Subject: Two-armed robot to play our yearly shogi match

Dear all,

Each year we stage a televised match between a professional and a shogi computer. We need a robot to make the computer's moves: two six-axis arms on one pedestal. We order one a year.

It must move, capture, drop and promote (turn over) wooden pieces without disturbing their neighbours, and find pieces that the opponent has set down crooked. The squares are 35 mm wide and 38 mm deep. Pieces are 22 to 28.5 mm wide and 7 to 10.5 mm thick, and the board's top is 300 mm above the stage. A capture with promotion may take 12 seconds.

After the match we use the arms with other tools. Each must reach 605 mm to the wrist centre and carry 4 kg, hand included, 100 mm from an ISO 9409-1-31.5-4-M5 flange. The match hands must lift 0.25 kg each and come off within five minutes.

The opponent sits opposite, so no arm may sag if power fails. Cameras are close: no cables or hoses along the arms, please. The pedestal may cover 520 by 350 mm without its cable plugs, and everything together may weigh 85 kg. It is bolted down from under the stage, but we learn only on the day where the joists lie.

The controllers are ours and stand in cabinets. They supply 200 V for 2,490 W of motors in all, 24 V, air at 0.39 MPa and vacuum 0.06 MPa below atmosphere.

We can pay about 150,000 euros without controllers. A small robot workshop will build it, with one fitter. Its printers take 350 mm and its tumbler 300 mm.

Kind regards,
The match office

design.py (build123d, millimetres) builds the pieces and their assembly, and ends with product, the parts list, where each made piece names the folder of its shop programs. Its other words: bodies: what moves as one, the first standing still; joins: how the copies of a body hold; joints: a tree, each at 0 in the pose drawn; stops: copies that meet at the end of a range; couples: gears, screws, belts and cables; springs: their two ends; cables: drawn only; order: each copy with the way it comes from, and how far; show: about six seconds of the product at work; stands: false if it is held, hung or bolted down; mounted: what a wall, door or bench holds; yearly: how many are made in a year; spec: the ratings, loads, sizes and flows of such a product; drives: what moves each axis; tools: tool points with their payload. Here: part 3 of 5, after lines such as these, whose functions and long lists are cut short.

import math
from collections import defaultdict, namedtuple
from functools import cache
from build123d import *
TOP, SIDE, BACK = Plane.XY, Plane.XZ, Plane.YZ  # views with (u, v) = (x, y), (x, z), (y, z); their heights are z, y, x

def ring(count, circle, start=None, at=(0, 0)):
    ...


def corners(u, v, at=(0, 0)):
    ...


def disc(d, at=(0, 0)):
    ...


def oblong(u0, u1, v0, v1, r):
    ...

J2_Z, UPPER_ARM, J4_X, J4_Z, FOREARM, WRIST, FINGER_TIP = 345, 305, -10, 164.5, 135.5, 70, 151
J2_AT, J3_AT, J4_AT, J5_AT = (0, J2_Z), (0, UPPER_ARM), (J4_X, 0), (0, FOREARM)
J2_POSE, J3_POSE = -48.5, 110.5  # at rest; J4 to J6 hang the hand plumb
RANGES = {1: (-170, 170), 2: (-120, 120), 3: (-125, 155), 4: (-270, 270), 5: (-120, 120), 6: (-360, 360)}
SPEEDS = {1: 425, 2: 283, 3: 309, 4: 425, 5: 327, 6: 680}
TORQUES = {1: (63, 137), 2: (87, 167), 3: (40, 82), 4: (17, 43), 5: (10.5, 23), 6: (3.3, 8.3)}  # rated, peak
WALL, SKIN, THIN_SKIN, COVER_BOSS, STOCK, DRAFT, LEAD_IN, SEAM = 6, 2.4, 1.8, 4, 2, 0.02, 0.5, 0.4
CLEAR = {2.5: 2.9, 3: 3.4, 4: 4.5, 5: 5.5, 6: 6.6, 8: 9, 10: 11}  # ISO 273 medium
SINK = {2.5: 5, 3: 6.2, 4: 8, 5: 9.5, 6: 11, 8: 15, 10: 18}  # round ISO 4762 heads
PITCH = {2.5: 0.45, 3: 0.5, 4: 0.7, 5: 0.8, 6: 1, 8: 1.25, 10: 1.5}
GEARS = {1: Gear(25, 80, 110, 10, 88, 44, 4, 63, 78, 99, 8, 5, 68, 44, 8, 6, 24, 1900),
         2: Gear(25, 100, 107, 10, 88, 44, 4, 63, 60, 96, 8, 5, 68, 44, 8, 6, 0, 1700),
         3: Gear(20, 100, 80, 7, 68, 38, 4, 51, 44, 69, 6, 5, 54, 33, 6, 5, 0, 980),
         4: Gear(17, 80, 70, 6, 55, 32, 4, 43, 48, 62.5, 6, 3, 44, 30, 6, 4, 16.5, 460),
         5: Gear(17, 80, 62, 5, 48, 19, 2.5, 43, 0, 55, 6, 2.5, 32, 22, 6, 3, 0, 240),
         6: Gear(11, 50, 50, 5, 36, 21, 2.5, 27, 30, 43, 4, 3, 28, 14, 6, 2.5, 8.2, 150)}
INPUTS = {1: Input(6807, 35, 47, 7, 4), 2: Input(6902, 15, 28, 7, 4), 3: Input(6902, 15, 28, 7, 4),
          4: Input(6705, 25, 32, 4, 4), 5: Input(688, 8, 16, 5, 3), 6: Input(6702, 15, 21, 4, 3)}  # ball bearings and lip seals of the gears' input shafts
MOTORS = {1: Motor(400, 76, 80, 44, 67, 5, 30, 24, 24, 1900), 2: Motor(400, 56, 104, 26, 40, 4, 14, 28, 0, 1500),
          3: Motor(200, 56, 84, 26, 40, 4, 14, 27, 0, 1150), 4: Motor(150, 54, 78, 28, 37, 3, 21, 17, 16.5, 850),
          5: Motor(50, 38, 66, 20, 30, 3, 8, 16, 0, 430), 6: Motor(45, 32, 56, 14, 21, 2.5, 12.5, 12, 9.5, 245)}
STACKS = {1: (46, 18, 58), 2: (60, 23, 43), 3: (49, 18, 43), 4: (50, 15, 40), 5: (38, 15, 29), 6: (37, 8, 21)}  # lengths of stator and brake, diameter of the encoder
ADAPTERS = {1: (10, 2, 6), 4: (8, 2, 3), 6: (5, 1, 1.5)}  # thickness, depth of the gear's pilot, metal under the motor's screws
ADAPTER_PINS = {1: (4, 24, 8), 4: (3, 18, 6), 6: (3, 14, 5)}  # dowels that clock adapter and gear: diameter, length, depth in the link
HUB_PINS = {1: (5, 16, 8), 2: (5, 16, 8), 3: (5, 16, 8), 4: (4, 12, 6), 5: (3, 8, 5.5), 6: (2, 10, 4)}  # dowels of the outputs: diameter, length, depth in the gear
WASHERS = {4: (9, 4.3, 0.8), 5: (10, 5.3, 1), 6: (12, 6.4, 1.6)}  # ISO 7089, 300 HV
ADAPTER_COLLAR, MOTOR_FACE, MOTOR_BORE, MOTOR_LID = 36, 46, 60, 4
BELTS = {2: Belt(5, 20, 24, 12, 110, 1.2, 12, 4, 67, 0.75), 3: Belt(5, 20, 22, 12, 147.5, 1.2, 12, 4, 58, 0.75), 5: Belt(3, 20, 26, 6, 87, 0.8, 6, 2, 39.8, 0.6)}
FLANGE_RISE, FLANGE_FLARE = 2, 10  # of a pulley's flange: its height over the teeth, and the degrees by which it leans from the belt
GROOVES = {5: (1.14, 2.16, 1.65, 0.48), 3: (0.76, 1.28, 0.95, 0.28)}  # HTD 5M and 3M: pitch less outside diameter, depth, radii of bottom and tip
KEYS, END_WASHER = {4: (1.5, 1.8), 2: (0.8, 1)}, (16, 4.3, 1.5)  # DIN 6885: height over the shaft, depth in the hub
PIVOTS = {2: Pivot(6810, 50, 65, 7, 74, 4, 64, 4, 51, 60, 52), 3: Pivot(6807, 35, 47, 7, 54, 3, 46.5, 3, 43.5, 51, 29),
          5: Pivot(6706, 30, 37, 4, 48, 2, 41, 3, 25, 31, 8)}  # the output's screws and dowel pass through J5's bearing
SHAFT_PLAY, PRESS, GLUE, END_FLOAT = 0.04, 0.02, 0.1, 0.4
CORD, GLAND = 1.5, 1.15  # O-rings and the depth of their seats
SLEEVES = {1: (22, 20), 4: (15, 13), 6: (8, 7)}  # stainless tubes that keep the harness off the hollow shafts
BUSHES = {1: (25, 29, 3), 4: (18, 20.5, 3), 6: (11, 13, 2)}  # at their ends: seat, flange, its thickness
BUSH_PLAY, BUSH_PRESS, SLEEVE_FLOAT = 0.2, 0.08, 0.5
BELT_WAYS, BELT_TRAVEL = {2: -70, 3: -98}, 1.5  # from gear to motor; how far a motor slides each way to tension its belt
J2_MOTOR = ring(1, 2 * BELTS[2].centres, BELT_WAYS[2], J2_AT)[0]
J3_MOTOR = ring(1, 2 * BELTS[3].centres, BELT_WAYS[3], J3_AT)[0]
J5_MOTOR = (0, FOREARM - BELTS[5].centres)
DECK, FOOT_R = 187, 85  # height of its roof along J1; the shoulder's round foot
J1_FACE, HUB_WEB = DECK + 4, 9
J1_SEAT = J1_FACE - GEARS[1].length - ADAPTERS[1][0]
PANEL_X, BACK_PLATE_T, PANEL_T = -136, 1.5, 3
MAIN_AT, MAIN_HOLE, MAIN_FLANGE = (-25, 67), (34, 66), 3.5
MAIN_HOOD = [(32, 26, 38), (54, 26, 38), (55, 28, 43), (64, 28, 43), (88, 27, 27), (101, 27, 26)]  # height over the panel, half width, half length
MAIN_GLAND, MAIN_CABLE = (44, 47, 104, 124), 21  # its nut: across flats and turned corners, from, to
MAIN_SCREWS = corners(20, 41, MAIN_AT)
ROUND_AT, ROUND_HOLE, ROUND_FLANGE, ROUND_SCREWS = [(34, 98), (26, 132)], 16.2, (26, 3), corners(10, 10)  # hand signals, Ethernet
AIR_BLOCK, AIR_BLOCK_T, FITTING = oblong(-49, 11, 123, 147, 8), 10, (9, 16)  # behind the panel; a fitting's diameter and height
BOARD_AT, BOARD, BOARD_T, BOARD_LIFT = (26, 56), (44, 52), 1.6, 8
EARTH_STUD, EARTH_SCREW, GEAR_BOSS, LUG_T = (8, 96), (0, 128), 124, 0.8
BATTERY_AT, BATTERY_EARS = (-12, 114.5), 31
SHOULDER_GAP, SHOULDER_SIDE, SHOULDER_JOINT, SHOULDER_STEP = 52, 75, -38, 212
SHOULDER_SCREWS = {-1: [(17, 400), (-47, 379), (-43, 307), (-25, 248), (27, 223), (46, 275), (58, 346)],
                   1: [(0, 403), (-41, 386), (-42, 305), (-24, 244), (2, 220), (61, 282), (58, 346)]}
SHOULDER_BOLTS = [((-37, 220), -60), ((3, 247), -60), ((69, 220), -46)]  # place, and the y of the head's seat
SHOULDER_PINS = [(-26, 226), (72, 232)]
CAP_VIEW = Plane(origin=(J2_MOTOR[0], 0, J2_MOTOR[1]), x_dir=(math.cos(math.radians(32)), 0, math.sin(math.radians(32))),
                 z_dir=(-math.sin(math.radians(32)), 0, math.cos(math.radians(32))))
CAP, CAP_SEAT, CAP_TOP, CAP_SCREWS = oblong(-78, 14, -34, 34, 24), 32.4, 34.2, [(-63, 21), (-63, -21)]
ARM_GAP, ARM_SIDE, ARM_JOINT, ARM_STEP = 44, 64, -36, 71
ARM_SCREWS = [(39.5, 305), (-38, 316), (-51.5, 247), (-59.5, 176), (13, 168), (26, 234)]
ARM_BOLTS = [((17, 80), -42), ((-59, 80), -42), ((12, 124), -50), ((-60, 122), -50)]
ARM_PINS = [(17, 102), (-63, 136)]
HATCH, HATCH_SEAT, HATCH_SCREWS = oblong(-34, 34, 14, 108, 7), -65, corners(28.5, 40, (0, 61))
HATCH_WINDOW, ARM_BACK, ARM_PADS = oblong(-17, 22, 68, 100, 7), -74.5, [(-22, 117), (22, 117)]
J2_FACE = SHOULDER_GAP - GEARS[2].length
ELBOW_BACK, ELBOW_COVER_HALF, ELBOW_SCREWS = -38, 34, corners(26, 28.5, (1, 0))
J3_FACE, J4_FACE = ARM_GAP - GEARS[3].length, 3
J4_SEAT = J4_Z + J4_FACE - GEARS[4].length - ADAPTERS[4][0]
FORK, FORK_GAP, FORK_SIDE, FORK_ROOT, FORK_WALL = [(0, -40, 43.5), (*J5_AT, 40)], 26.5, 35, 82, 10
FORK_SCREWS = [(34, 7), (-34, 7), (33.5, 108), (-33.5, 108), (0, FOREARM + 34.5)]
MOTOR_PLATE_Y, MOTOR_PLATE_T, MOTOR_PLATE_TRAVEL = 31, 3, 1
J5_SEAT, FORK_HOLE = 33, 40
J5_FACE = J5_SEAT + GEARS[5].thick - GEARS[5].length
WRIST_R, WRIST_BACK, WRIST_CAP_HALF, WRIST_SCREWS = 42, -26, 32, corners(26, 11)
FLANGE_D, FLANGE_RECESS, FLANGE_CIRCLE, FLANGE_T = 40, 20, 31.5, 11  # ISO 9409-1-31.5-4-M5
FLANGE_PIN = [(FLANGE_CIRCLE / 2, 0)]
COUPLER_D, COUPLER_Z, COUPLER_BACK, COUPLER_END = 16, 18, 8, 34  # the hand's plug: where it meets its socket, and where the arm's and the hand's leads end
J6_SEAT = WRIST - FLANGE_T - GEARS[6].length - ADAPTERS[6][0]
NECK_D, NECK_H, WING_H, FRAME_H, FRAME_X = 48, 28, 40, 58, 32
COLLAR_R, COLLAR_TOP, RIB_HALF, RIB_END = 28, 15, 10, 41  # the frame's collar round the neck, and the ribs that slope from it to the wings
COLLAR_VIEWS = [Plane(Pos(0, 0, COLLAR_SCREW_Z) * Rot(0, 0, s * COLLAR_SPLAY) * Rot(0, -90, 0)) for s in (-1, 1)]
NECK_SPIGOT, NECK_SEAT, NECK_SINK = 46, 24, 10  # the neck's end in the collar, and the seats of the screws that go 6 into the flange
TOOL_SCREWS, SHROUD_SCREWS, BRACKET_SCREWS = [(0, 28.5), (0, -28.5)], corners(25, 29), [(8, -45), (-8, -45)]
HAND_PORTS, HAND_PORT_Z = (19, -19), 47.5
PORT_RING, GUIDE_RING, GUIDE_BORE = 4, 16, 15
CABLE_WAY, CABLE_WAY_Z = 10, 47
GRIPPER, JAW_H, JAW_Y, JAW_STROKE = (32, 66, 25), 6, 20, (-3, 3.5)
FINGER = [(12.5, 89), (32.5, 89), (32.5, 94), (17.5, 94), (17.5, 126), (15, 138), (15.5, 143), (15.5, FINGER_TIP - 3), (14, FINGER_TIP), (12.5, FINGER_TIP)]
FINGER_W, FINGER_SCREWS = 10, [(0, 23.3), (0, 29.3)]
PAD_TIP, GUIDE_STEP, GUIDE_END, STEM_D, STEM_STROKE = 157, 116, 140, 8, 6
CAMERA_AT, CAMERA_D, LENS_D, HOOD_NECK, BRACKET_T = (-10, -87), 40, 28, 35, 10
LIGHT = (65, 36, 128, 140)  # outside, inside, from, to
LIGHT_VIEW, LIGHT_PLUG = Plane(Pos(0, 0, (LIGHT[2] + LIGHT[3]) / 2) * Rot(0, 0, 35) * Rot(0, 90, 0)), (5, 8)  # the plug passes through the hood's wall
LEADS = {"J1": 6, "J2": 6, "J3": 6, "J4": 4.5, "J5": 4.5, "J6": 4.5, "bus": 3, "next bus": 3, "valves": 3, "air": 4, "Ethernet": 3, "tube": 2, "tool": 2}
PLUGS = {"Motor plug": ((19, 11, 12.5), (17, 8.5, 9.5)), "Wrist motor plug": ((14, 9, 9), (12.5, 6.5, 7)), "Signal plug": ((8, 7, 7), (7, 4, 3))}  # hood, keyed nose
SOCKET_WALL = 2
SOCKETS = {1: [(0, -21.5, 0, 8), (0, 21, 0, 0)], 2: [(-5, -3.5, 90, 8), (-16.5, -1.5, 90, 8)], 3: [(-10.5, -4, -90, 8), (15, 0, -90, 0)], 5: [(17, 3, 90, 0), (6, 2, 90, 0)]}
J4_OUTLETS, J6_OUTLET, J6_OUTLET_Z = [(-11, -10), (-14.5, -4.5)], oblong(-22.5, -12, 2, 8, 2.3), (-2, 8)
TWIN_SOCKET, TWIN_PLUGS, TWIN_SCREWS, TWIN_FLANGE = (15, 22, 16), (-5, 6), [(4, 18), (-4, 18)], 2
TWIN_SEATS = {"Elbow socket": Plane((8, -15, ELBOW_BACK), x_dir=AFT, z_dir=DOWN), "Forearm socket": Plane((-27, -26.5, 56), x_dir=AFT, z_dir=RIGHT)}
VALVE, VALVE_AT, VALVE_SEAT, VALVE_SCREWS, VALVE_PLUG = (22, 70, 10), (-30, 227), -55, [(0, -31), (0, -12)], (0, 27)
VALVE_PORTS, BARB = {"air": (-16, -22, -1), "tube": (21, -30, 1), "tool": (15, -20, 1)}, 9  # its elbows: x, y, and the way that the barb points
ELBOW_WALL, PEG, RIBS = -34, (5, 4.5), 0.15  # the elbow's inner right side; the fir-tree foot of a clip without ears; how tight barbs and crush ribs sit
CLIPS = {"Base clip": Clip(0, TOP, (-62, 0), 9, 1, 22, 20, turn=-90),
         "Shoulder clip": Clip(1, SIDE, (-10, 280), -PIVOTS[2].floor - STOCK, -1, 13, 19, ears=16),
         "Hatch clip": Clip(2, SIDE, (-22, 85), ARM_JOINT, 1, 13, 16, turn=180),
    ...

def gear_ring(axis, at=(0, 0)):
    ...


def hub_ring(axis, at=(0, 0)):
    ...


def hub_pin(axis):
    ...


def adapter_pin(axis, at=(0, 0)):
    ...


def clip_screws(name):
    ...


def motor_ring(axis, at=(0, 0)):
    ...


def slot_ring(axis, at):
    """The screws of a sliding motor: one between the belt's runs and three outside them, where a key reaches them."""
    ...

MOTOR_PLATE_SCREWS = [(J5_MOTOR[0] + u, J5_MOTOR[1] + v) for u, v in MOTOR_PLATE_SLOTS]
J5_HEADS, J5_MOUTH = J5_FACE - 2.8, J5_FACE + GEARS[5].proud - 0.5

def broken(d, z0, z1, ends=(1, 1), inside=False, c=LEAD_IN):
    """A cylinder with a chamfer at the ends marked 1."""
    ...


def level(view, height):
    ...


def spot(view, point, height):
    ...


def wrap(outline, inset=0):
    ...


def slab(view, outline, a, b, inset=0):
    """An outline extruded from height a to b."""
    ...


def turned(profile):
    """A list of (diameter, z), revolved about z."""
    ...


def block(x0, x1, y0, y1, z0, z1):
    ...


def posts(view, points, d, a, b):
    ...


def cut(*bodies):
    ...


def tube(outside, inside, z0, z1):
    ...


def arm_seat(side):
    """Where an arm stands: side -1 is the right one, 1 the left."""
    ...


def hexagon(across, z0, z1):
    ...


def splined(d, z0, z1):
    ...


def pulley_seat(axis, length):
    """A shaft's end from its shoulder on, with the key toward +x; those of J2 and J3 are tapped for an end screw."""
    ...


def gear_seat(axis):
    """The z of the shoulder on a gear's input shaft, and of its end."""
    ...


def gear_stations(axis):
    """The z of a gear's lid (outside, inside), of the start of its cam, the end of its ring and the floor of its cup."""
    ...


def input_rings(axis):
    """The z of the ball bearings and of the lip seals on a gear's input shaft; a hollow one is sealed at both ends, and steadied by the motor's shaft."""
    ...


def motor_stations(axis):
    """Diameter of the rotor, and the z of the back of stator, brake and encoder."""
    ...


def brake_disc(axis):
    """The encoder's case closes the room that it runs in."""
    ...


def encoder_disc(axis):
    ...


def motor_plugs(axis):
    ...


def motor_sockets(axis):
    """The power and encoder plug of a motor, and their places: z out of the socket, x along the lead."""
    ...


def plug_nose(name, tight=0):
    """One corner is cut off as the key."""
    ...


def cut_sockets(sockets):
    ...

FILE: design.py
def make_plug(name):
    length, width, height = PLUGS[name][0]
    with BuildPart() as plug:
        add([slab(TOP, oblong(-length / 2, length / 2, -width / 2, width / 2, 1), 0, height), plug_nose(name, BUSH_PRESS)])
        chamfer(plug.faces().sort_by(Axis.Z)[0].edges(), 0.3)
    return plug.part


def housed(d, room, bore, back, front, lid):
    """A can with a room for a disc or rotor behind its lid."""
    return turned([(bore, front), (d, front), (d, back), (room, back), (room, front - lid), (bore, front - lid)])


def flutes():
    """The key's way along the J1 motor to the screws in its flange."""
    m = MOTORS[1]
    return [slab(TOP, [(x, y, SINK[m.screw] / 2), (2 * x, 2 * y, SINK[m.screw] / 2)], -m.length, -ADAPTERS[1][2]) for x, y in motor_ring(1)]


def make_stator(axis):
    m, (rotor, back, _, _) = MOTORS[axis], motor_stations(axis)
    with BuildPart() as stator:
        add([housed(m.d, rotor + 1, m.shaft, back, 0, 6), turned([(m.shaft, 0), *broken(m.pilot - SHAFT_PLAY, 0, 2, (0, 1), c=0.3), (m.shaft, 2)])])
        if axis == 1:
            cut(*flutes(), *posts(TOP, motor_ring(axis), CLEAR[m.screw], 0, back))
        else:
            cut(*posts(TOP, motor_ring(axis), m.screw, 0, -2.6 * m.screw))
        if axis in (2, 3):
            cut(tube(m.d + 1, MOTOR_FACE, -2 * STOCK, 0))
        if axis == 6:
            add(slab(TOP, J6_OUTLET, *(z - J6_SEAT for z in J6_OUTLET_Z)))
    return stator.part


def make_brake(axis):
    m, (_, front, back, _) = MOTORS[axis], motor_stations(axis)
    with BuildPart() as brake:
        add(housed(m.d - 1, brake_disc(axis) + 1, m.shaft + 1, back, front, front - back - 4))
        if axis == 1:
            cut(*flutes())
    return brake.part


def make_encoder(axis):
    (_, _, front, back), d = motor_stations(axis), STACKS[axis][2]
    with BuildPart() as encoder:
        add(tube(d, BUSHES[axis][0] if axis in BUSHES else 0, back, front))
        if axis in SOCKETS:
            for (name, place), (*_, proud) in zip(motor_sockets(axis).items(), SOCKETS[axis]):
                u, v, deep = PLUGS[name][1]
                add(place * slab(TOP, [(*p, SOCKET_WALL) for p in corners(u / 2, v / 2)], 0, -max(deep, proud) - SOCKET_WALL))
            cut_sockets(motor_sockets(axis))
        if axis == 4:
            add(slab(TOP, [(*p, LEADS["J4"] / 2 + 1) for p in J4_OUTLETS], back - SOCKET_WALL, back))
        cut(slab(TOP, disc(encoder_disc(axis) + 1), back + MOTOR_LID, front))
    return encoder.part


def make_rotor(axis):
    m, (rotor, stator, brake, back) = MOTORS[axis], motor_stations(axis)
    d, tail = m.shaft - SHAFT_PLAY, back + MOTOR_LID + 1
    with BuildPart() as shaft:
        if m.bore:
            add([slab(TOP, disc(d), tail, 3), splined(d - PRESS, 3, m.reach)])
            cut(turned([(d - 1.4, m.reach), (d + 0.6, m.reach - 1), (d + 0.6, m.reach)]))
        else:
            shoulder = BELTS[axis].y - BELTS[axis].room - {2: SHOULDER_GAP, 3: ARM_GAP, 5: MOTOR_PLATE_Y}[axis]
            add([slab(TOP, disc(d), tail, shoulder), Pos(0, 0, shoulder) * pulley_seat(axis, m.reach - shoulder)])
        add([slab(TOP, disc(rotor), stator + 1, -7), slab(TOP, disc(brake_disc(axis)), brake + 1, brake + 3.5), slab(TOP, disc(encoder_disc(axis)), tail + 1, tail + 2)])
        if m.bore:
            cut(slab(TOP, disc(m.bore), back, m.reach))
    return shaft.part


def pulley_d(axis, teeth):
    return round(teeth * BELTS[axis].pitch / math.pi - GROOVES[BELTS[axis].pitch][0], 1)


def make_pulley(axis, teeth):
    """An HTD pulley with a keyway and one flared flange; the two of a belt have theirs on opposite sides."""
    b, rim, (_, deep, bottom, tip) = BELTS[axis], pulley_d(axis, teeth) / 2, GROOVES[BELTS[axis].pitch]
    flare, top = math.degrees((bottom + tip + 0.05) / (rim - tip)), b.width + 2 * b.room
    edge, lean = 2 * (rim + FLANGE_RISE), (FLANGE_RISE - 0.3) * math.tan(math.radians(FLANGE_FLARE))
    arcs = [[(*p, r) for p in ring(teeth, 2 * radius, start)] for radius, start, r in ((rim - tip, -flare, tip), (rim - deep + bottom, 0, -bottom), (rim - tip, flare, tip))]
    with BuildPart() as wheel:
        add([slab(TOP, [arc for groove in zip(*arcs) for arc in groove], 0, top), turned([(0, -b.flange), (edge, -b.flange), (edge, -lean), (2 * rim + 0.6, 0), (0, 0)])])
        cut(turned([(0, -b.flange), *broken(b.bore, -b.flange, top, inside=True, c=0.3), (0, top)]))
        cut(block(0, b.bore / 2 + KEYS[b.key][1], -b.key / 2, b.key / 2, -b.flange, top))
        if axis == 5:
            cut(slab(BACK, disc(3, (0, top / 2)), b.bore / 2 + 0.2, rim))
    return wheel.part


def make_belt(axis):
    b = BELTS[axis]
    outline = [(0, 0, pulley_d(axis, b.large) / 2), (b.centres, 0, pulley_d(axis, b.small) / 2)]
    with BuildPart() as belt:
        add(slab(TOP, outline, 0, b.width, -0.35 * b.pitch))
        cut(slab(TOP, outline, 0, b.width, -0.02))
    return belt.part


def make_bearing_ring(axis, outer):
    p = PIVOTS[axis]
    middle, ball, row = (p.bore + p.outside) / 2, (p.outside - p.bore) / 8, level(TOP, p.width / 2)
    with BuildPart() as race:
        if outer:
            add(tube(p.outside, middle + 0.05, 0, p.width))
            cut(Solid.make_torus(middle / 2, ball + 0.05, row))
        else:
            add([tube(middle - 0.05, p.bore, 0, p.width), Solid.make_torus(middle / 2, ball, row)])
    return race.part


def make_main_socket():
    with BuildPart() as socket:
        add([slab(TOP, oblong(-26, 26, -45, 45, 4), 0, MAIN_FLANGE), slab(TOP, oblong(-24, 24, -36, 36, 5), MAIN_FLANGE, 32)])
        add(slab(TOP, oblong(-MAIN_HOLE[0] / 2, MAIN_HOLE[0] / 2, -MAIN_HOLE[1] / 2, MAIN_HOLE[1] / 2, 3), -12, 0, 0.5))
        cut(*posts(TOP, [(u - MAIN_AT[0], v - MAIN_AT[1]) for u, v in MAIN_SCREWS], CLEAR[3], 0, MAIN_FLANGE), block(-16, 16, -28, 28, 16, 32))
    return socket.part


def make_main_plug():
    def hood(inset):
        return [level(TOP, z) * wrap(oblong(-u, u, -v, v, 4), inset) for z, u, v in MAIN_HOOD]
    (across, corner, start, end), neck = MAIN_GLAND, MAIN_HOOD[-1][0]
    with BuildPart() as seam:  # between the hood's halves
        add(block(-SEAM, SEAM, -50, 50, MAIN_HOOD[3][0] + 1, neck))
        loft(hood(2 * SEAM), ruled=True, mode=Mode.SUBTRACT)
    with BuildPart() as plug:
        loft(hood(0), ruled=True)
        cut(seam.part)
        add([block(-16, 16, -28, 28, 17, 32), slab(TOP, disc(across - 8), neck, start), hexagon(across, start, end) & turned([(0, start), *broken(corner, start, end, c=1), (0, end)])])
        cut(slab(TOP, disc(MAIN_CABLE + 5), end - 2, end))
        for s in (-1, 1):  # the cable's clamp, with its screws
            add([slab(BACK, oblong(-22, 22, 90, 96, 2), s * 26, s * 29), *posts(BACK, [(-18, 93), (18, 93)], 5, s * 29, s * 30.5)])
            cut(*posts(BACK, [(-18, 93), (18, 93)], 2.5, s * 29.3, s * 30.5))
    return plug.part


def make_plug_latch():
    with BuildPart() as latch:
        add(slab(TOP, oblong(-31, 31, -43, 43, 7), 22, 46))
        add([slab(BACK, [(18, 48, 5), (-18, 48, 5), (-28, 32, 5), (28, 32, 5)], s * 29, s * 33) for s in (-1, 1)])  # grips
        cut(slab(TOP, oblong(-24, 24, -36, 36, 5), 22, 32), slab(TOP, oblong(-26, 26, -38, 38, 4), 32, 46))
    return latch.part


def make_round_socket():
    side, thick = ROUND_FLANGE
    with BuildPart() as socket:
        add([turned([(0, -12), (16, -12), (16, 0), (20, 0), (20, 14), (12, 14), (12, 5), (0, 5)]), slab(TOP, oblong(-side / 2, side / 2, -side / 2, side / 2, 3), 0, thick)])
        cut(*posts(TOP, ROUND_SCREWS, CLEAR[3], 0, thick))
    return socket.part


def make_nut(size, across, height):
    with BuildPart() as nut:
        add(hexagon(across, 0, height))
        Hole(size / 2)
    return nut.part


def make_nut_m4():
    return make_nut(4, 7, 3.2)


def make_washer(outside, inside, thick):
    return tube(outside, inside, 0, thick)


def make_o_ring(bore):
    return Solid.make_torus((bore + CORD) / 2, CORD / 2)


def make_earth_lug():
    with BuildPart() as lug:
        add([slab(TOP, [(0, 0, 4), (8, 0, 2)], 0, LUG_T), slab(BACK, disc(4, (0, 2.2)), 6, 13)])
        Hole(2.15)
    return lug.part


def make_round_plug():
    return turned([(0, 6), (12, 6), (12, 14), *broken(24, 14, 32, c=1), (19, 32), (19, 58), (14, 84), (0, 84)])


def make_ethernet_plug():
    return turned([(0, 6), (12, 6), (12, 14), *broken(23, 14, 24, c=1.5), (0, 24)])


def make_air_fitting():
    d, height = FITTING
    return turned([(2.5, -4), (5, -4), (5, 0), (d, 0), (d, height - 3), (7, height - 3), (7, height - 1.5), (d, height - 1.5), (d, height), (4, height), (4, 3), (2.5, 3)])


def make_speed_valve():
    with BuildPart() as valve:
        add(turned([(5, -4), (5, 0), (8, 0), (8, 4), (10, 4), (10, 17), (5, 17), (5, 23), (0, 23), (0, 13), (2.4, 13), (2.4, -4)]))
        add(slab(SIDE, disc(8, (0, 11.5)), 0, 13))
        cut(slab(SIDE, disc(2, (0, 11.5)), 0, 13))
    return valve.part


def make_vacuum_nipple():
    return turned([(1.2, -3), (3, -3), (3, 0), (5, 0), (5, 3), (1.6, 3), (1.6, 5), (2, 5), (1.6, 7), (1.2, 7)])


def make_blanking_plug():
    return turned([(0, 0), *((FORK_HOLE + more, z) for more, z in ((-3, 0), (-3, -7), (-1, -7), (0.9, -6), (0.9, 0), (1.8, 0), (1.8, 1.5))), (0, 1.5)])


def make_bumper():
    return turned([(0, -5), (3.6, -5), (4.4, -4), (4.4, 0), (10, 0), (9, 2), (6, 3.5), (0, 4)])


def make_board_post():
    with BuildPart() as post:
        add([hexagon(5, 0, BOARD_LIFT), slab(TOP, disc(3), -PANEL_T, 0)])
        cut(slab(TOP, disc(3), 2, BOARD_LIFT))
    return post.part


def eared(length, width, height, ears):
    """A block on a foot plate 2 thick, with a hole for M3 at each end."""
    with BuildPart() as case:
        add([slab(TOP, oblong(-length / 2, length / 2, -width / 2, width / 2, 2), 0, height), slab(TOP, [(-ears, 0, 3.6), (ears, 0, 3.6)], 0, 2)])
        cut(*posts(TOP, ring(2, 2 * ears, 0), CLEAR[3], 0, 2))
    return case.part


def peg():
    return turned([(0, -PEG[1]), *broken(PEG[0] + RIBS, -PEG[1], 0, (1, 0)), (0, 0)])


def make_harness_clip(name):
    """A cable tie on its stand-off, drawn tight round the bundle, which runs along y."""
    c = CLIPS[name]
    bundle = [(*p, c.narrow / 2) for p in ring(2, c.bundle - c.narrow, 90, (0, c.lift))] if c.narrow else disc(c.bundle, (0, c.lift))
    with BuildPart() as clip:
        add([slab(SIDE, bundle, -2.5, 2.5, -1.2), slab(TOP, disc(max(6, round(0.7 * c.bundle))), 0, c.lift - c.bundle / 2 - 0.4)])
        add(eared(12, 9, 3, c.ears) if c.ears else peg())
        cut(slab(SIDE, bundle, -3, 3))
    return clip.part


def twin_sockets():
    return {name: Pos(0, y, 0) for name, y in zip(motor_plugs(4), TWIN_PLUGS)}


def make_twin_socket():
    """Its face is level with its seat, and the harness enters its back."""
    width, length, depth = TWIN_SOCKET
    with BuildPart() as socket:
        add(slab(TOP, oblong(-width / 2, width / 2, -length / 2, length / 2, 1), -depth, 0))
        add(slab(TOP, oblong(-width / 2, width / 2, length / 2 - 1.4, TWIN_SCREWS[0][1] + 3.5, 0.5), 0, TWIN_FLANGE))
        cut(*posts(TOP, TWIN_SCREWS, CLEAR[3], 0, TWIN_FLANGE))
        cut_sockets(twin_sockets())
    return socket.part


def coupler_nose():
    with BuildPart() as nose:
        add(turned([(0, COUPLER_Z - 6), *broken(COUPLER_D - 2.5, COUPLER_Z - 6, COUPLER_Z, (1, 0)), (0, COUPLER_Z)]))
        cut(block(COUPLER_D / 2 - 2.2, COUPLER_D, -1, 1, 0, COUPLER_Z))
    return nose.part


def make_flange_socket():
    """Its rim lies in the flange's recess under the neck's spigot; the neck's bore holds it square, and the output's dowel clocks it."""
    bore, floor = SLEEVES[6][1], 2.5 - FLANGE_T
    with BuildPart() as socket:
        add(turned([(bore, floor), (9, floor), (9, -5.8), *broken(FLANGE_RECESS + RIBS, -5.8, -4.1, (1, 0), c=0.3), *broken(COUPLER_D - 0.2, -4.1, COUPLER_Z, (0, 1)),
                    (0, COUPLER_Z), (0, COUPLER_BACK), (bore + 3, COUPLER_BACK)]))
        cut(coupler_nose(), *posts(TOP, hub_pin(6), HUB_PINS[6][0] + 0.1, floor, -4.6))
    return socket.part


def make_hand_plug():
    with BuildPart() as plug:
        add([coupler_nose(), turned([(0, COUPLER_Z), *broken(COUPLER_D - 0.2, COUPLER_Z, NECK_H, (1, 0)), *broken(COUPLER_D + RIBS, NECK_H, COUPLER_END, (0, 1), c=0.3), (0, COUPLER_END)])])
    return plug.part


def make_grommet():
    return turned([(7.5, -5), (CABLE_WAY - 0.6, -5), (CABLE_WAY + 0.3, -4), (CABLE_WAY + 0.3, 0), (13, 0), (12, 1.5), (9, 1.5), (7.5, 0.5)])


def make_battery():
    return eared(54, 16, 17, BATTERY_EARS)


def valve_socket():
    return Pos(*VALVE_PLUG, VALVE[2]) * Rot(0, 0, 90)


def valve_barb(line):
    """The tip of a barb, with z out of it."""
    x, y, way = VALVE_PORTS[line]
    return Plane((x, y + way * BARB, VALVE[2] / 2), z_dir=(0, way, 0)).location


def make_valve_block():
    width, length, thick = VALVE
    coil = VALVE_SCREWS[1][1] + 5
    with BuildPart() as valve:
        add([slab(TOP, oblong(-width / 2, width / 2, a, b, 1), 0, thick) for a, b in ((-length / 2, coil), (coil, length / 2))])
        for line, (x, y, _) in VALVE_PORTS.items():
            add([slab(BACK, disc(7, (y, thick / 2)), 0, x + math.copysign(3, x)), valve_barb(line) * slab(TOP, disc(0.8 * LEADS[line]), -BARB, 0)])
        add(slab(BACK, disc(7, (coil - 5, thick / 2)), 0, -width / 2 - 5))  # the exhaust's silencer
        cut(*posts(TOP, VALVE_SCREWS, CLEAR[3], 0, thick))
        cut_sockets({"Signal plug": valve_socket()})
    return valve.part


def make_port_cap():
    bore = 0.8 * LEADS["tool"] - RIBS
    return turned([(0, 0), (bore, 0), (bore, -4), (3.5, -4), (3.5, 1), (0, 1)])


def make_gripper():
    depth, width, height = GRIPPER
    with BuildPart() as body:
        add(slab(TOP, oblong(-depth / 2, depth / 2, -width / 2, width / 2, 2), FRAME_H, FRAME_H + height))
        for turn in (0, 180):
            cut(Rot(0, 0, turn) * block(-5.05, 5.05, JAW_Y - 5 + JAW_STROKE[0], JAW_Y + 5 + JAW_STROKE[1], FRAME_H + height - 8.05, FRAME_H + height))
        cut(*posts(TOP, TOOL_SCREWS, 4, FRAME_H, FRAME_H + 8), *posts(TOP, [(0, y) for y in HAND_PORTS], 2.5, FRAME_H, FRAME_H + 4))
    return body.part


def make_gripper_jaw():
    top = FRAME_H + GRIPPER[2]
    with BuildPart() as jaw:
        add([block(-5, 5, JAW_Y - 5, JAW_Y + 5, top - 8, top + 1), block(-7, 7, FINGER[0][0], FINGER[1][0], top + 0.05, top + JAW_H)])
        cut(*posts(TOP, FINGER_SCREWS, 3, top + 1.2, top + JAW_H))
    return jaw.part


def make_suction_pad():
    top, neck = GUIDE_END + STEM_STROKE, STEM_D - 0.3
    return turned([(neck, top), (12, top), (12, PAD_TIP - 3), (15, PAD_TIP), (13, PAD_TIP), (4, PAD_TIP - 2), (4, PAD_TIP - 3), (neck, PAD_TIP - 3)])


def make_camera():
    with BuildPart() as camera:
        add(turned([(0, -16), (9, -16), (9, -4), *broken(CAMERA_D, -4, WING_H, (1, 0), c=1), (LENS_D - SHAFT_PLAY, WING_H), (LENS_D - SHAFT_PLAY, 98), (22, 98), (22, 95), (0, 95)]))
        add(hexagon(14, -7, -4))  # its socket's nut
        add(Pos(0, 12.5, 0) * turned([(0, -8), (5, -8), (5, -11), *broken(8, -11, -4, (1, 0)), (0, -4)]))  # the trigger's socket, unused
    return camera.part


def make_light_plug(tight=BUSH_PRESS):
    """It lies along z, from the light's rim outward."""
    (d, length), rim = LIGHT_PLUG, (LIGHT[0] - 0.1) / 2
    with BuildPart() as plug:
        add(turned([(0, rim - 4), *broken(d - 1 + tight, rim - 4, rim, (1, 0), c=0.3), *broken(d, rim, rim + length, (0, 1)), (0, rim + length)]))
        cut(block(1.4, d, -d, d, rim - 4, rim))
    return plug.part


def make_ring_light():
    with BuildPart() as light:
        add(tube(LIGHT[0] - 0.1, *LIGHT[1:]))
        cut(LIGHT_VIEW * make_light_plug(tight=0))
    return light.part


# ================================================================ the list of pieces
WHITE, BLACK = "#f4f2f0 paint", "#141416 paint"
CAST, WROUGHT = "aluminium A356", "aluminium 6061-T6"
MADE = {(CAST, WHITE): ["Base", "Shoulder", "Shoulder support", "Upper arm", "Upper arm support", "Elbow housing", "Forearm"],
        ("ABS", WHITE): ["Front shell left", "Front shell right", "Rear shell left", "Rear shell right", "Shoulder belt cover", "Shoulder cable cover", "Shoulder cap",
                         "Upper arm belt cover", "Upper arm cable cover", "Upper arm hatch", "Elbow cover", "Forearm cover", "Hand shroud", "Hand shroud front", "Loop cover"],
        ("ABS", BLACK): ["Wrist cap"],
        (WROUGHT, BLACK): ["Floor plate", "Wrist housing", "J6 motor adapter", "Hand neck", "Hand frame", "Finger", "Stem guide", "Camera bracket", "Camera hood"],
        (WROUGHT, "aluminium"): ["Riser", "J1 motor adapter", "J4 motor adapter", "J5 motor plate", "Air block"],
        ("aluminium 6063-T6", "aluminium"): ["Floor beam"],
        ("aluminium 6063-T6", BLACK): ["Shell bracket"],
        ("acetal (POM)", "white plastic"): ["J1 cable bush", "J4 cable bush", "J6 cable bush"],
        ("steel C45", "blackened steel"): ["J2 pivot", "J3 pivot", "J5 pivot", "Tool flange"],
        ("stainless steel 304", "stainless steel"): ["Stop bush", "Suction stem", "Stem spring", "J1 cable sleeve", "J4 cable sleeve", "J6 cable sleeve"],
        ("mild steel S235", "#4a4746 paint"): ["Back plate", "Connector panel"],
        ("FR4", "green plastic"): ["Junction board"]}
pieces = {name: {"folder": name.lower().replace(" ", "_"), "material": material, "finish": finish} for (material, finish), names in MADE.items() for name in names}


def buy(piece, name, material, finish, grams, threads=()):
    pieces[piece] = {"bought": name, "material": material, "finish": finish, "grams": round(grams, 1), "threads": list(threads)}


def tapped(points, size, z0, z1, male=False, pitch=None):
    return [{"male": male, "d": size, "pitch": pitch or PITCH[size], "from": [*p, z0], "to": [*p, z1]} for p in points]


for n, gear in GEARS.items():
    motor = MOTORS[n]
    unit = f"strain wave reducer size {gear.size}, {gear.ratio}:1, {'hollow, ' * bool(gear.bore)}closed and greased, with crossed roller bearing, input bearing {INPUTS[n].bearing} and lip seals"
    buy(f"J{n} circular spline", unit, "steel", "blackened steel", (0.42 if n == 5 else 0.38) * gear.grams, tapped(gear_ring(n), gear.screw, 0, gear.thick) * (n in (2, 3)))
    buy(f"J{n} output bearing", unit, "steel", "blackened steel", (0.14 if n == 5 else 0.18) * gear.grams)
    buy(f"J{n} lip seal", unit, "rubber NBR", "black rubber", 0.005 * gear.grams)
    bearings, seals = input_rings(n)
    buy(f"J{n} input bearing", unit, "bearing steel 100Cr6", "steel", 0.025 * gear.grams / len(bearings))
    buy(f"J{n} input seal", unit, "rubber NBR", "black rubber", 0.005 * gear.grams / len(seals))
    buy(f"J{n} flexspline", unit, "steel", "steel", 0.26 * gear.grams, tapped(hub_ring(n), gear.hub_screw, gear.length, gear.length - 2 * gear.hub_screw))
    buy(f"J{n} wave generator", unit, "steel", "steel", 0.145 * gear.grams, tapped([(0, 0)], 4, gear_seat(n)[1], gear_seat(n)[1] + 11) if n in (2, 3) else [])
    unit = f"AC servo motor 200 V {motor.watts} W, {'hollow splined' if motor.bore else 'keyed'} shaft, with 24 V spring brake and 17-bit absolute encoder"
    buy(f"J{n} stator", unit, "steel", "black paint", (0.62 if n == 6 else 0.54) * motor.grams, tapped(motor_ring(n), motor.screw, 0, -2.6 * motor.screw) * (n != 1))
    buy(f"J{n} rotor", unit, "steel", "steel", 0.21 * motor.grams, tapped([(0, 0)], 4, motor.reach, motor.reach - 11) * (n in (2, 3)))
    buy(f"J{n} brake", unit, "steel", "zinc steel", (0.12 if n == 6 else 0.2) * motor.grams)
    buy(f"J{n} encoder", unit, "PBT-GF30", "#8c1c1c plastic", 0.05 * motor.grams)
for n, belt in BELTS.items():
    buy(f"J{n} belt", f"toothed belt HTD {round(2 * belt.centres + (belt.small + belt.large) * belt.pitch / 2)}-{belt.pitch}M-{belt.width}", "rubber CR", "black rubber", belt.width * belt.centres / 100)
    for part in ("inner", "outer"):
        buy(f"J{n} bearing {part} ring", "ball bearing {}-2RS, {} x {} x {}".format(*PIVOTS[n]), "bearing steel 100Cr6", "steel", PIVOTS[n].grams / 2)
for piece, n, teeth in (("Motor pulley", 2, BELTS[2].small), ("J5 motor pulley", 5, BELTS[5].small), *((f"J{n} gear pulley", n, belt.large) for n, belt in BELTS.items())):
    belt, rim = BELTS[n], pulley_d(n, teeth) / 2
    set_screw = {"male": False, "d": 3, "pitch": PITCH[3], "from": [rim - 1, 0, belt.width / 2 + belt.room], "to": [belt.bore / 2 + 0.2, 0, belt.width / 2 + belt.room]}
    buy(piece, f"toothed pulley HTD {teeth}-{belt.pitch}M-{belt.width}, hard anodised, bore {belt.bore} H7 with keyway", "aluminium 7075-T6", "aluminium",
        0.007 * rim ** 2 * (belt.width + 2 * belt.room), [set_screw] * (n == 5))
MULTIPOLE, PARALLEL_GRIPPER = "multipole connector 250 V 10 A with hood and latch", "pneumatic parallel gripper cylinder, 12 mm bore, twin piston with rack and pinion"
buy("Slot nut", "T-slot nut 8 M8", "steel", "zinc steel", 14, tapped([(0, 0)], 8, 0, -7.5))
buy("Main socket", MULTIPOLE, "aluminium A380", "nickel", 170)
buy("Main plug", MULTIPOLE, "aluminium A380", "chrome", 420)
buy("Plug latch", MULTIPOLE, "PA6-GF30", "black plastic", 35)
buy("Round socket", "round panel socket with square flange, 17 poles", "brass", "black paint", 24)
buy("Round plug", "round push-pull plug, 17 poles", "PA6", "black plastic", 35)
buy("Ethernet plug", "round push-pull Ethernet plug", "PA6", "black plastic", 10)
buy("Motor plug", "keyed latching plug, 8 poles at 4.2 mm pitch, 250 V 8.5 A, with hood", "PA6 V0", "black plastic", 6)
buy("Wrist motor plug", "keyed latching plug, 8 poles at 3 mm pitch, 250 V 5 A, with hood", "PA6 V0", "black plastic", 2.5)
buy("Signal plug", "keyed plug, 10 poles 50 V 1 A, with hood", "PA6 V0", "white plastic", 1)
for piece in TWIN_SEATS:
    buy(piece, "keyed twin socket with flange, 8 poles 250 V 5 A and 10 poles 50 V 1 A", "PA6 V0", "black plastic", 7)
buy("Flange socket", "keyed round socket 16 mm, 10 poles and 2 air ways", "PBT-GF30", "black plastic", 7)
buy("Hand plug", "keyed round plug 16 mm, 10 poles and 2 air ways", "PBT-GF30", "black plastic", 7)
buy("Light plug", "keyed round plug 5 mm, 2 poles", "PA6", "black plastic", 0.5)
buy("Grommet", "push-in grommet for a 10 mm hole", "rubber EPDM", "black rubber", 0.4)
buy("End washer", "shaft end washer {} x {} x {}".format(*END_WASHER), "steel", "zinc steel", 2.2)
buy("Air fitting", "straight push-in fitting M5 for 4 mm tube, with gasket and hexagon socket", "brass", "black plastic", 3, tapped([(0, 0)], 5, 0, -4, True))
buy("Speed valve", "elbow speed controller M5", "PBT-GF30", "black plastic", 8, tapped([(0, 0)], 5, 0, -4, True))
buy("Vacuum nipple", "barbed nipple M3 for 2 mm tube", "brass", "nickel", 0.6, tapped([(0, 0)], 3, 0, -3, True))
buy("Earth lug", "toothed earth ring terminal M4", "copper", "nickel", 1)
buy("Blanking plug", "blanking plug for a 40 mm hole", "rubber EPDM", "black rubber", 3)
for piece, clip in CLIPS.items():
    buy(piece, f"cable tie on a {'screwed' if clip.ears else 'push-in'} stand-off, round a {clip.bundle} mm bundle", "PA6", "white plastic", clip.bundle / 8)
buy("Bumper", "push-in bumper 10 mm", "silicone", "#f4f2f0 plastic", 0.3)
buy("Board post", "hexagon spacer M3 x 8, male and female", "brass", "brass", 1.3, tapped([(0, 0)], 3, 0, -PANEL_T, True) + tapped([(0, 0)], 3, BOARD_LIFT, 2))
buy("Battery", "encoder backup battery, primary cell 3.6 V 2.4 Ah in a holder with lead", "ABS", "black plastic", 26)
buy("Valve block", "4/2 direct-acting poppet valve 10 mm wide, latching solenoid 24 V 2 W, -0.1 to 0.7 MPa, with M5 barbed elbows and silencer", "aluminium", "aluminium", 45)
buy("Port cap", "push-on cap for a 2 mm tube's barb", "rubber NBR", "black rubber", 0.1)
buy("Gripper", PARALLEL_GRIPPER, "aluminium", "black paint", 150, tapped(TOOL_SCREWS, 4, FRAME_H, FRAME_H + 8))
buy("Gripper jaw", PARALLEL_GRIPPER, "steel", "steel", 16, tapped(FINGER_SCREWS, 3, FINGER[0][1], FINGER[0][1] - 4.8))
buy("Suction pad", "suction pad 15 mm", "silicone", "black rubber", 1)
buy("Camera", "Ethernet camera 3 W, powered through its Ethernet lead, with 16 mm lens", "aluminium", "black paint", 140)
buy("Ring light", "LED ring light 24 V 3 W", "PC", "white plastic", 35)
pieces |= {f"Washer M{size}": {"bought": f"ISO7089 M{size}"} for size in WASHERS}
pieces |= {"Nut M4": {"bought": "ISO4032 M4"}} | {f"O-ring {bore}": {"bought": f"ORING {bore}x{CORD}"} for bore in (PORT_RING, GUIDE_RING)}


# ================================================================ putting it together
# Screws of the drives are class 12.9; they and all set screws have thread locker, which the joins don't list
# The outputs' screws are drawn to 11 kN (M6), 7.5 kN (M5) and 5 kN (M4): 140 MPa at most on the T6 castings, and 1.3 times peak torque by friction alone.
# The encoders' zeros are set with the shoulder's lug on the stop bolt (J1), with a pin through the zero holes under the cable covers (J2 to J5),
# and with a fork gauge from the wrist housing's flanks to the flange's pin (J6).
placed, bodies, plugs = defaultdict(list), defaultdict(list, pedestal=[]), {}
joins, joints, couples, drives, stops, springs, cables, tools, flows, order = ([] for _ in range(10))
Link = namedtuple("Link", "body frame")
SIDES = {-1: "right", 1: "left"}
GROUND = Link("pedestal", Location())


def on(link, view, point, height, way=1):
    """A place on a link, with its z along the view's height (way 1) or against it (-1)."""
    normal = spot(view, (0, 0), 1) - spot(view, (0, 0), 0)
    return link.frame * Plane(spot(view, point, height), x_dir=view.x_dir, z_dir=normal * way).location


def numbers(vector):
    return [round(v, 6) for v in vector]


def out_of(place, way=1):
    return numbers(Plane(place).z_dir * way)


def copy(piece, link, place):
    placed[piece].append(place)
    bodies[link.body].append(f"{piece}-{len(placed[piece])}")
    return bodies[link.body][-1]


def put(steps, names, way, travel=150):
    steps.append({"put": names, "from": way, "travel": travel})
    return names


def then(steps, *moves):
    """Adds straight moves to the way out of what was put last."""
    step = steps[-1]
    step["path"] = [numbers(Vector(step.pop("from")) * step.pop("travel")), *map(numbers, moves)]


def fit(steps, piece, link, *places, way=1, travel=150):
    """Copies that come along their own z."""
    return put(steps, [copy(piece, link, place) for place in places], out_of(places[0], way), travel)


def screw(steps, size, length, link, view, points, height, way=1, kind="Screw", deep=3):
    piece = f"{kind} M{size}x{length}"
    pieces[piece] = {"bought": {"Screw": "ISO4762", "Button screw": "ISO7380", "Set screw": "ISO4026", "Insert": "INSERT"}[kind] + f" M{size}x{length}",
                     "finish": "brass" if kind == "Insert" else "zinc steel"}
    return fit(steps, piece, link, *[on(link, view, p, height, way) for p in points], travel=length + deep)


def dowel(steps, d, length, link, view, points, height, way, into):
    pieces[f"Dowel {d}x{length}"] = {"bought": f"ISO2338 {d}x{length}"}
    for pin, host in zip(fit(steps, f"Dowel {d}x{length}", link, *[on(link, view, p, height, way) for p in points], travel=length + 3), into):
        joins.append([pin, host, "press"])


def last(piece):
    return f"{piece}-{len(placed[piece])}"


def push_in(steps, piece, link, place, host, *moves, way=1, travel=30):
    """A bush, plug or clip that grips in its host. moves: the rest of its way out, in the link's frame."""
    joins.append([*fit(steps, piece, link, place, way=way, travel=travel), host, "press"])
    if moves:
        then(steps, *[(link.frame * Pos(move)).position - link.frame.position for move in moves])


def aside(steps, name, built, way, travel=150):
    """Puts in what was built on the bench."""
    steps += [{"group": name, "steps": built}, {"put": ["@" + name], "from": way, "travel": travel}]


def hinge(name, parent, child, place, **more):
    joints.append({"name": name, "type": "hinge", "on": parent.body, "moves": child.body, "at": numbers(place.position), "axis": out_of(place), **more})


def arm_frames(side, angles):
    """The frames of base, shoulder, upper arm, elbow housing, forearm, wrist and hand."""
    frames = [arm_seat(side)]
    offsets = [(0, 0, 0), (0, 0, J2_Z), (0, 0, UPPER_ARM), (J4_X, 0, J4_Z), (0, 0, FOREARM), (0, 0, WRIST)]
    for axis, (offset, angle) in enumerate(zip(offsets, angles), 1):
        frames.append(frames[-1] * Pos(offset) * (Rot(0, angle, 0) if axis in BELTS else Rot(0, 0, angle)))
    return frames


def plumb(side, first_three, turn=0, tilt=0):
    """All six angles, with those of the wrist that hang the hand plumb, or tilt it toward the other hand."""
    hand = Plane(arm_frames(side, first_three)[-1].inverse() * Rot(-side * tilt, 0, 0) * Rot(0, 0, turn) * Rot(0, 180, 0))
    roll, bend = math.degrees(math.atan2(hand.z_dir.Y, hand.z_dir.X)), math.degrees(math.acos(hand.z_dir.Z))
    across = Plane((Rot(0, 0, roll) * Rot(0, bend, 0)).inverse() * hand.location).x_dir
    return [*first_three, roll, bend, math.degrees(math.atan2(across.Y, across.X))]


def at_rest(side):
    return plumb(side, (0, J2_POSE, J3_POSE))


def motor_unit(steps, axis, link, rotor, place, way):
    parts = [copy(f"J{axis} {part}", rotor if part == "rotor" else link, place) for part in ("stator", "rotor", "brake", "encoder")]
    hinge(rotor.body, link, rotor, place)
    rated, peak = TORQUES[axis]
    drives.append({"joint": rotor.body.removesuffix(" rotor"), "by": parts[:2], "rated": rated, "peak": peak, "speed": SPEEDS[axis], "brake": True})
    put(steps, parts, out_of(place, way))
    if axis in BUSHES:
        push_in(steps, f"J{axis} cable bush", link, place * Pos(0, 0, -MOTORS[axis].length), parts[3], way=-1)


def plug(steps, side, socket, piece, link, place, host, travel=30):
    """Pushes a plug home, and notes where its lead ends."""
    plugs[side, socket, "signal" if piece == "Signal plug" else "power"] = Link(link.body, place), piece
    push_in(steps, piece, link, place, host, travel=travel)


def plug_motor(steps, side, axis, link):
    for piece, socket in motor_sockets(axis).items():
        plug(steps, side, axis, piece, link, placed[f"J{axis} encoder"][-1] * socket, last(f"J{axis} encoder"), travel=70)


def plug_flying_leads(steps, side, axis, link, socket):
    seat = Link(link.body, link.frame * TWIN_SEATS[socket].location)
    host, = fit(steps, socket, seat, seat.frame, travel=40)
    screw(steps, 3, 6, seat, TOP, TWIN_SCREWS, TWIN_FLANGE)
    for piece, place in twin_sockets().items():
        plug(steps, side, axis, piece, link, seat.frame * place, host)


def valve_of(upper):
    return Link(upper.body, on(upper, SIDE, VALVE_AT, VALVE_SEAT, -1))


def gear_unit(steps, axis, joint, link, cam, driven, place, way):
    hosts = {"wave generator": cam, "flexspline": driven, "circular spline": link, "output bearing": link, "lip seal": link}
    parts = [copy(f"J{axis} {part}", host, place) for part, host in hosts.items()]
    for part, heights in zip(("input bearing", "input seal"), input_rings(axis)):
        parts += [copy(f"J{axis} {part}", link if z < gear_stations(axis)[1] else driven, place * Pos(0, 0, z)) for z in heights]
    put(steps, parts, out_of(place, way), 70)
    couples.append({"follows": cam.body, "drive": joint, "ratio": -GEARS[axis].ratio, "between": parts[:2], "unit": True})


def output_dowel(bench, axis, link, face, host):
    """The link takes its dowel on the bench, so that the press doesn't load the gear's bearings."""
    (d, length, proud), view, way = HUB_PINS[axis], *((SIDE, 1) if axis in BELTS else (TOP, -1))
    dowel(bench, d, length, link, view, hub_pin(axis), face - way * (length - proud), way, [host])


def pinned_link(steps, axis, piece, link, face):
    """Sets a link with its dowel on a gear's output."""
    bench = []
    host, = fit(bench, piece, link, link.frame)
    output_dowel(bench, axis, link, face, host)
    aside(steps, f"{link.body} with dowel", bench, out_of(on(link, SIDE, (0, 0), 0, -1) if axis in BELTS else link.frame))
    return host


def output_screws(steps, axis, link, seat, length):
    size, view, way = GEARS[axis].hub_screw, *((SIDE, -1) if axis in BELTS else (TOP, 1))
    fit(steps, f"Washer M{size}", link, *[on(link, view, p, seat, way) for p in hub_ring(axis)], travel=length + 3)
    screw(steps, size, length, link, view, hub_ring(axis), seat + way * WASHERS[size][2], way)

def inline_drive(steps, side, axis, link, driven, at, seat, screws):
    """J1, J4 and J6: a hollow motor on an adapter; its greased spline slips into the closed gear's input. screws: lengths for motor and gear."""
    joint, (thick, _, under), g, (pin, length, deep) = f"{SIDES[side]} J{axis}", ADAPTERS[axis], GEARS[axis], ADAPTER_PINS[axis]
    rotor, place, bench = Link(joint + " rotor", link.frame), on(link, TOP, at, seat), []
    dowel(steps, pin, length, link, TOP, adapter_pin(axis, at), seat - deep, 1, [last({1: "Base", 4: "Elbow housing", 6: "Wrist housing"}[axis])])
    fit(steps if axis == 1 else bench, f"J{axis} motor adapter", link, place)
    if axis != 1:
        motor_unit(bench, axis, link, rotor, place, -1)
        screw(bench, MOTORS[axis].screw, screws[0], link, TOP, motor_ring(axis, at), seat + under)
        aside(steps, joint + " motor", bench, out_of(place))
    gear_unit(steps, axis, joint, link, rotor, driven, place * Pos(0, 0, thick), 1)
    screw(steps, g.screw, screws[1], link, TOP, gear_ring(axis, at), seat + thick + g.thick, deep=g.length)
    if axis == 1:  # this motor goes in and out through the foot of the base
        motor_unit(steps, axis, link, rotor, place, -1)
        screw(steps, MOTORS[axis].screw, screws[0], link, TOP, motor_ring(axis, at), seat - under, -1)
        plug_motor(steps, side, axis, link)


def belt_stage(steps, axis, link, cam, rotor, gear_at, motor_at):
    """Keyed pulleys against their shafts' shoulders, held there by an end screw, or in the slim forearm by a set screw on the key."""
    b, wheels = BELTS[axis], []
    outer = b.y + b.width + b.room
    for piece, host, at, y, way in ((f"J{axis} gear pulley", cam, gear_at, b.y - b.room, 1), ("J5 motor pulley" if axis == 5 else "Motor pulley", rotor, motor_at, outer, -1)):
        wheel, face = Link(host.body, on(link, SIDE, at, y, way)), outer + b.flange * (way < 0)
        wheels += fit(steps, piece, wheel, wheel.frame, way=way, travel=30)
        if axis == 5:
            screw(steps, 3, 4, wheel, BACK, [(0, b.width / 2 + b.room)], b.bore / 2 + KEYS[b.key][0] + 4, kind="Set screw", deep=7)
            then(steps, Plane(link.frame).y_dir * 60)
        else:
            fit(steps, "End washer", host, on(link, SIDE, at, face), travel=20)
            screw(steps, 4, 12, host, SIDE, [at], face + END_WASHER[2], kind="Button screw")
    along = Plane(spot(SIDE, gear_at, b.y), x_dir=spot(SIDE, motor_at, 0) - spot(SIDE, gear_at, 0), z_dir=(0, 1, 0))
    belt = copy(f"J{axis} belt", link, link.frame * along.location)
    steps.append({"put": [belt], "in_place": "wound"})
    hinge(cam.body, link, cam, on(link, SIDE, gear_at, b.y))
    couples.append({"follows": rotor.body, "drive": cam.body, "between": wheels[::-1], "belt": belt})


def cheek_drive(steps, side, axis, link, driven, at, motor_at, inside, length):
    """J2 and J3: gear and motor on the inside of the left cheek, the belt outside."""
    joint, floor = f"{SIDES[side]} J{axis}", PIVOTS[axis].floor
    cam, rotor = Link(joint + " cam", link.frame), Link(joint + " rotor", link.frame)
    motor_unit(steps, axis, link, rotor, on(link, SIDE, motor_at, inside), -1)
    placed[f"J{axis} stator"][-1] *= Rot(0, 0, 45 - BELT_WAYS[axis])
    fit(steps, "Washer M4", link, *[on(link, SIDE, p, floor) for p in slot_ring(axis, motor_at)], travel=30)
    screw(steps, 4, 16, link, SIDE, slot_ring(axis, motor_at), floor + WASHERS[4][2])
    gear_unit(steps, axis, joint, link, cam, driven, on(link, SIDE, at, inside, -1), 1)
    screw(steps, 5, length, link, SIDE, gear_ring(axis, at), floor)
    belt_stage(steps, axis, link, cam, rotor, at, motor_at)


def clip_seat(name):
    """In its link's frame: z out of the floor, y along the leads toward the hand."""
    c = CLIPS[name]
    return on(GROUND, c.view, c.at, c.floor, c.way) * Rot(0, 0, c.turn)


def fit_clip(steps, links, name, host, *moves):
    """moves: its way out in the link's frame, once it is lifted off."""
    c = CLIPS[name]
    link = links[c.link]
    place = link.frame * clip_seat(name)
    if c.ears:
        fit(steps, name, link, place, travel=40)
        screw(steps, 3, 6, link, SIDE, clip_screws(name), c.floor - 2, -1, deep=25)
    else:
        push_in(steps, name, link, place, host, *moves, travel=PEG[1] + 0.5 if moves else 40)


def support_bearing(steps, axis, link, driven, hub):
    place = on(driven, SIDE, (0, 0), -PIVOTS[axis].link)
    outer, _ = put(steps, [copy(f"J{axis} bearing outer ring", driven, place), copy(f"J{axis} bearing inner ring", link, place)], out_of(place, -1), 20)
    joins.append([outer, hub, "press"])


def pivot(steps, axis, link, at, length):
    """The pivot slips into its bearing, which centres it before its screws are drawn; two screws jack it out again. Its shoulder stays clear, so the gear alone locates the link."""
    p = PIVOTS[axis]
    fit(steps, f"J{axis} pivot", link, on(link, SIDE, at, -p.floor), way=-1, travel=50)
    screw(steps, p.screw, length, link, SIDE, ring(4, p.circle, at=at), -p.floor - p.thick, -1)


def support(steps, piece, link, host, bolts, pins, joint, clip=None):
    dowel(steps, 4, 12, link, SIDE, pins, joint + 7, -1, [host] * len(pins))
    way, bench = out_of(on(link, SIDE, (0, 0), 0, -1)), []
    cheek, = put(bench if clip else steps, [copy(piece, link, link.frame)], way, 60)
    if clip:  # on its inside; the tie is drawn tight through the hatch
        push_in(bench, clip, link, link.frame * clip_seat(clip), cheek)
        aside(steps, f"{link.body} support", bench, way, 60)
    for point, seat in bolts:
        screw(steps, 5, max(n for n in (12, 16, 20, 25, 30) if n <= joint - seat + (8 if link.body.endswith("shoulder") else 11)), link, SIDE, [point], seat, -1)


def build_arm(side, links):
    base, shoulder, upper, elbow, fork, wrist, hand = links
    steps, name = [], SIDES[side]
    for axis, angle in enumerate(at_rest(side), 1):
        place = on(links[axis], SIDE, (0, 0), 0) if axis in BELTS else on(links[axis], TOP, (0, 0), {1: DECK, 4: 0, 6: -FLANGE_T}[axis])
        hinge(f"{name} J{axis}", links[axis - 1], links[axis], place, range=[round(end - angle, 1) for end in RANGES[axis]])

    def from_side(piece, link, way):
        return put(steps, [copy(piece, link, link.frame)], out_of(on(link, SIDE, (0, 0), 0, way)))[0]

    # J1
    fit(steps, "Base", base, base.frame)
    fit(steps, "Earth lug", base, on(base, BACK, EARTH_SCREW, -GEAR_BOSS / 2, -1))
    screw(steps, 4, 8, base, BACK, [EARTH_SCREW], -GEAR_BOSS / 2 - LUG_T, -1, deep=100)
    inline_drive(steps, side, 1, base, shoulder, (0, 0), J1_SEAT, (12, 30))
    fit_clip(steps, links, "Base clip", last("Base"), (0, 0, 25), (-120, 0, 0))
    turret = pinned_link(steps, 1, "Shoulder", shoulder, J1_FACE)
    output_screws(steps, 1, shoulder, J1_FACE + HUB_WEB, 20)
    fit(steps, "J1 cable sleeve", shoulder, shoulder.frame, travel=240)
    push_in(steps, "J1 cable bush", shoulder, on(shoulder, TOP, (0, 0), J1_FACE + HUB_WEB, -1), turret, way=-1, travel=100)
    fit(steps, "Shoulder cap", shoulder, on(shoulder, CAP_VIEW, (0, 0), 0))
    screw(steps, 3, 8, shoulder, CAP_VIEW, CAP_SCREWS, CAP_SEAT, kind="Button screw")
    # J2
    cheek_drive(steps, side, 2, shoulder, upper, J2_AT, J2_MOTOR, SHOULDER_GAP, 16)
    arm = pinned_link(steps, 2, "Upper arm", upper, J2_FACE)
    output_screws(steps, 2, upper, J2_FACE - HUB_WEB, 20)
    support_bearing(steps, 2, shoulder, upper, arm)
    # J3
    cheek_drive(steps, side, 3, upper, elbow, J3_AT, J3_MOTOR, ARM_GAP, 12)
    housing = pinned_link(steps, 3, "Elbow housing", elbow, J3_FACE)
    output_screws(steps, 3, elbow, J3_FACE - 6, 16)
    fit_clip(steps, links, "Elbow clip", housing, (0, 0, 24), (1, 18, 0), (0, 0, 150))
    support_bearing(steps, 3, upper, elbow, housing)
    support(steps, "Upper arm support", upper, arm, ARM_BOLTS, ARM_PINS, ARM_JOINT, "Hatch clip")
    pivot(steps, 3, upper, J3_AT, 8)
    support(steps, "Shoulder support", shoulder, turret, SHOULDER_BOLTS, SHOULDER_PINS, SHOULDER_JOINT)
    pivot(steps, 2, shoulder, J2_AT, 10)
    # J4
    inline_drive(steps, side, 4, elbow, fork, J4_AT, J4_SEAT, (8, 20))
    tines = pinned_link(steps, 4, "Forearm", fork, J4_FACE)
    output_screws(steps, 4, fork, FORK_WALL, 14)
    fit(steps, "J4 cable sleeve", fork, fork.frame, travel=300)
    push_in(steps, "J4 cable bush", fork, on(fork, TOP, (0, 0), FORK_WALL, -1), tines, way=-1, travel=200)
    joins.append([*fit(steps, "Blanking plug", fork, on(fork, TOP, (0, 0), FORK_ROOT)), tines, "press"])
    fit_clip(steps, links, "Ledge clip", tines, (26, 0, 0), (0, -70, 0))
    # J5
    cam, rotor, bench = Link(f"{name} J5 cam", fork.frame), Link(f"{name} J5 rotor", fork.frame), []
    drum, = fit(bench, "Wrist housing", wrist, wrist.frame)
    output_dowel(bench, 5, wrist, J5_FACE, drum)
    support_bearing(bench, 5, fork, wrist, drum)
    aside(steps, f"{name} wrist", bench, out_of(fork.frame))
    gear_back = J5_SEAT + GEARS[5].thick
    gear_unit(steps, 5, f"{name} J5", fork, cam, wrist, on(fork, SIDE, J5_AT, gear_back, -1), -1)
    screw(steps, 2.5, 8, fork, SIDE, gear_ring(5, J5_AT), gear_back - 2.5)
    screw(steps, 3, 8, wrist, SIDE, hub_ring(5), J5_HEADS, -1, "Button screw", deep=J5_HEADS + FORK_SIDE)
    pivot(steps, 5, fork, J5_AT, 6)
    plate, bench = on(fork, SIDE, J5_MOTOR, MOTOR_PLATE_Y), []
    fit(bench, "J5 motor plate", fork, plate)
    motor_unit(bench, 5, fork, rotor, plate, -1)
    screw(bench, 3, 8, fork, SIDE, motor_ring(5, J5_MOTOR), MOTOR_PLATE_Y + MOTOR_PLATE_T)
    aside(steps, f"{name} J5 motor", bench, out_of(plate))
    screw(steps, 3, 10, fork, SIDE, MOTOR_PLATE_SCREWS, MOTOR_PLATE_Y + MOTOR_PLATE_T)
    belt_stage(steps, 5, fork, cam, rotor, J5_AT, J5_MOTOR)
    for axis in BELTS:  # each flexspline stands turned with the link that it carries
        placed[f"J{axis} flexspline"][-1] *= Rot(0, 0, -at_rest(side)[axis - 1])
    # J6
    inline_drive(steps, side, 6, wrist, hand, (0, 0), J6_SEAT, (6, 16))
    for axis in (4, 6):
        placed[f"J{axis} flexspline"][-1] *= Rot(0, 0, at_rest(side)[axis - 1])
    bench = []
    flange, = fit(bench, "Tool flange", hand, hand.frame)
    output_dowel(bench, 6, hand, -FLANGE_T, flange)
    dowel(bench, 5, 40, hand, TOP, FLANGE_PIN, -6, 1, [flange])
    aside(steps, f"{name} flange", bench, out_of(hand.frame))
    screw(steps, 2.5, 6, hand, TOP, hub_ring(6), 2.5 - FLANGE_T, deep=FLANGE_T)
    fit(steps, "J6 cable sleeve", hand, hand.frame, travel=100)
    push_in(steps, "Flange socket", hand, hand.frame, flange)
    # harness
    for axis in BELTS:
        plug_motor(steps, side, axis, links[axis - 1])
    plug_flying_leads(steps, side, 4, elbow, "Elbow socket")
    plug_flying_leads(steps, side, 6, fork, "Forearm socket")
    for piece, host in (("Shoulder clip", "Shoulder support"), ("Upper arm clip", "Upper arm support"), ("Forearm clip", "Forearm"),
                        ("J6 lead clip", "Wrist housing"), ("Wrist clip", "Wrist housing")):
        fit_clip(steps, links, piece, last(host))
    valve = valve_of(upper)
    body, = fit(steps, "Valve block", valve, valve.frame, travel=40)
    screw(steps, 3, 16, valve, TOP, VALVE_SCREWS, VALVE[2])
    plug(steps, side, "valves", "Signal plug", valve, valve.frame * valve_socket(), body)
    if side > 0:  # the suction pad needs one outlet only
        push_in(steps, "Port cap", valve, valve.frame * valve_barb("tool"), body, (0, 0, 30), travel=6)
    # covers
    for piece, link, way, points, seat in (("Shoulder belt cover", shoulder, 1, SHOULDER_SCREWS[1], SHOULDER_SIDE), ("Shoulder cable cover", shoulder, -1, SHOULDER_SCREWS[-1], SHOULDER_SIDE),
                                           ("Upper arm belt cover", upper, 1, ARM_SCREWS, ARM_SIDE), ("Upper arm cable cover", upper, -1, ARM_SCREWS, ARM_SIDE)):
        from_side(piece, link, way)
        screw(steps, 3, 10, link, SIDE, points, way * (seat + COVER_BOSS), way)
    for way in (1, -1):
        put(steps, [copy("Forearm cover", fork, fork.frame * Rot(0, 0, 90 - 90 * way))], out_of(on(fork, SIDE, (0, 0), 0, way)), 40)
        screw(steps, 2.5, 8, fork, SIDE, FORK_SCREWS, way * (FORK_SIDE + COVER_BOSS), way)
    put(steps, [copy("Upper arm hatch", upper, upper.frame)], out_of(on(upper, BACK, (0, 0), 0, -1)), 20)
    screw(steps, 3, 8, upper, BACK, HATCH_SCREWS, HATCH_SEAT - 3, -1, "Button screw")
    joins.extend([pad, arm, "press"] for pad in fit(steps, "Bumper", upper, *[on(upper, BACK, p, ARM_BACK, -1) for p in ARM_PADS], travel=20))
    fit(steps, "Elbow cover", elbow, elbow.frame, way=-1, travel=40)
    screw(steps, 3, 8, elbow, TOP, ELBOW_SCREWS, ELBOW_BACK - 3, -1)
    fit(steps, "Wrist cap", wrist, wrist.frame, way=-1, travel=40)
    screw(steps, 3, 8, wrist, TOP, WRIST_SCREWS, WRIST_BACK - 3, -1)
    fit_hand(steps, side, hand, flange)
    return steps


def flow(link, bar, inlet, outlet):
    flows.append({"of": "air", "bar": bar, "bore": 1, "in": numbers((link.frame * Pos(inlet)).position), "out": numbers((link.frame * Pos(outlet)).position)})


def fit_hand(steps, side, hand, flange):
    """The neck stays on the flange. The hand slides onto it and its dowel as one unit, and so plugs itself in."""
    fit(steps, "Hand neck", hand, hand.frame, travel=50)
    screw(steps, 5, 30, hand, TOP, ring(4, FLANGE_CIRCLE), NECK_SEAT, kind="Button screw", deep=10)
    aside(steps, f"{SIDES[side]} hand unit", build_hand(side, hand, flange), out_of(hand.frame), 40)
    for view in COLLAR_VIEWS:
        screw(steps, 4, 12, hand, view, [(0, 0)], COLLAR_R, kind="Button screw", deep=10)
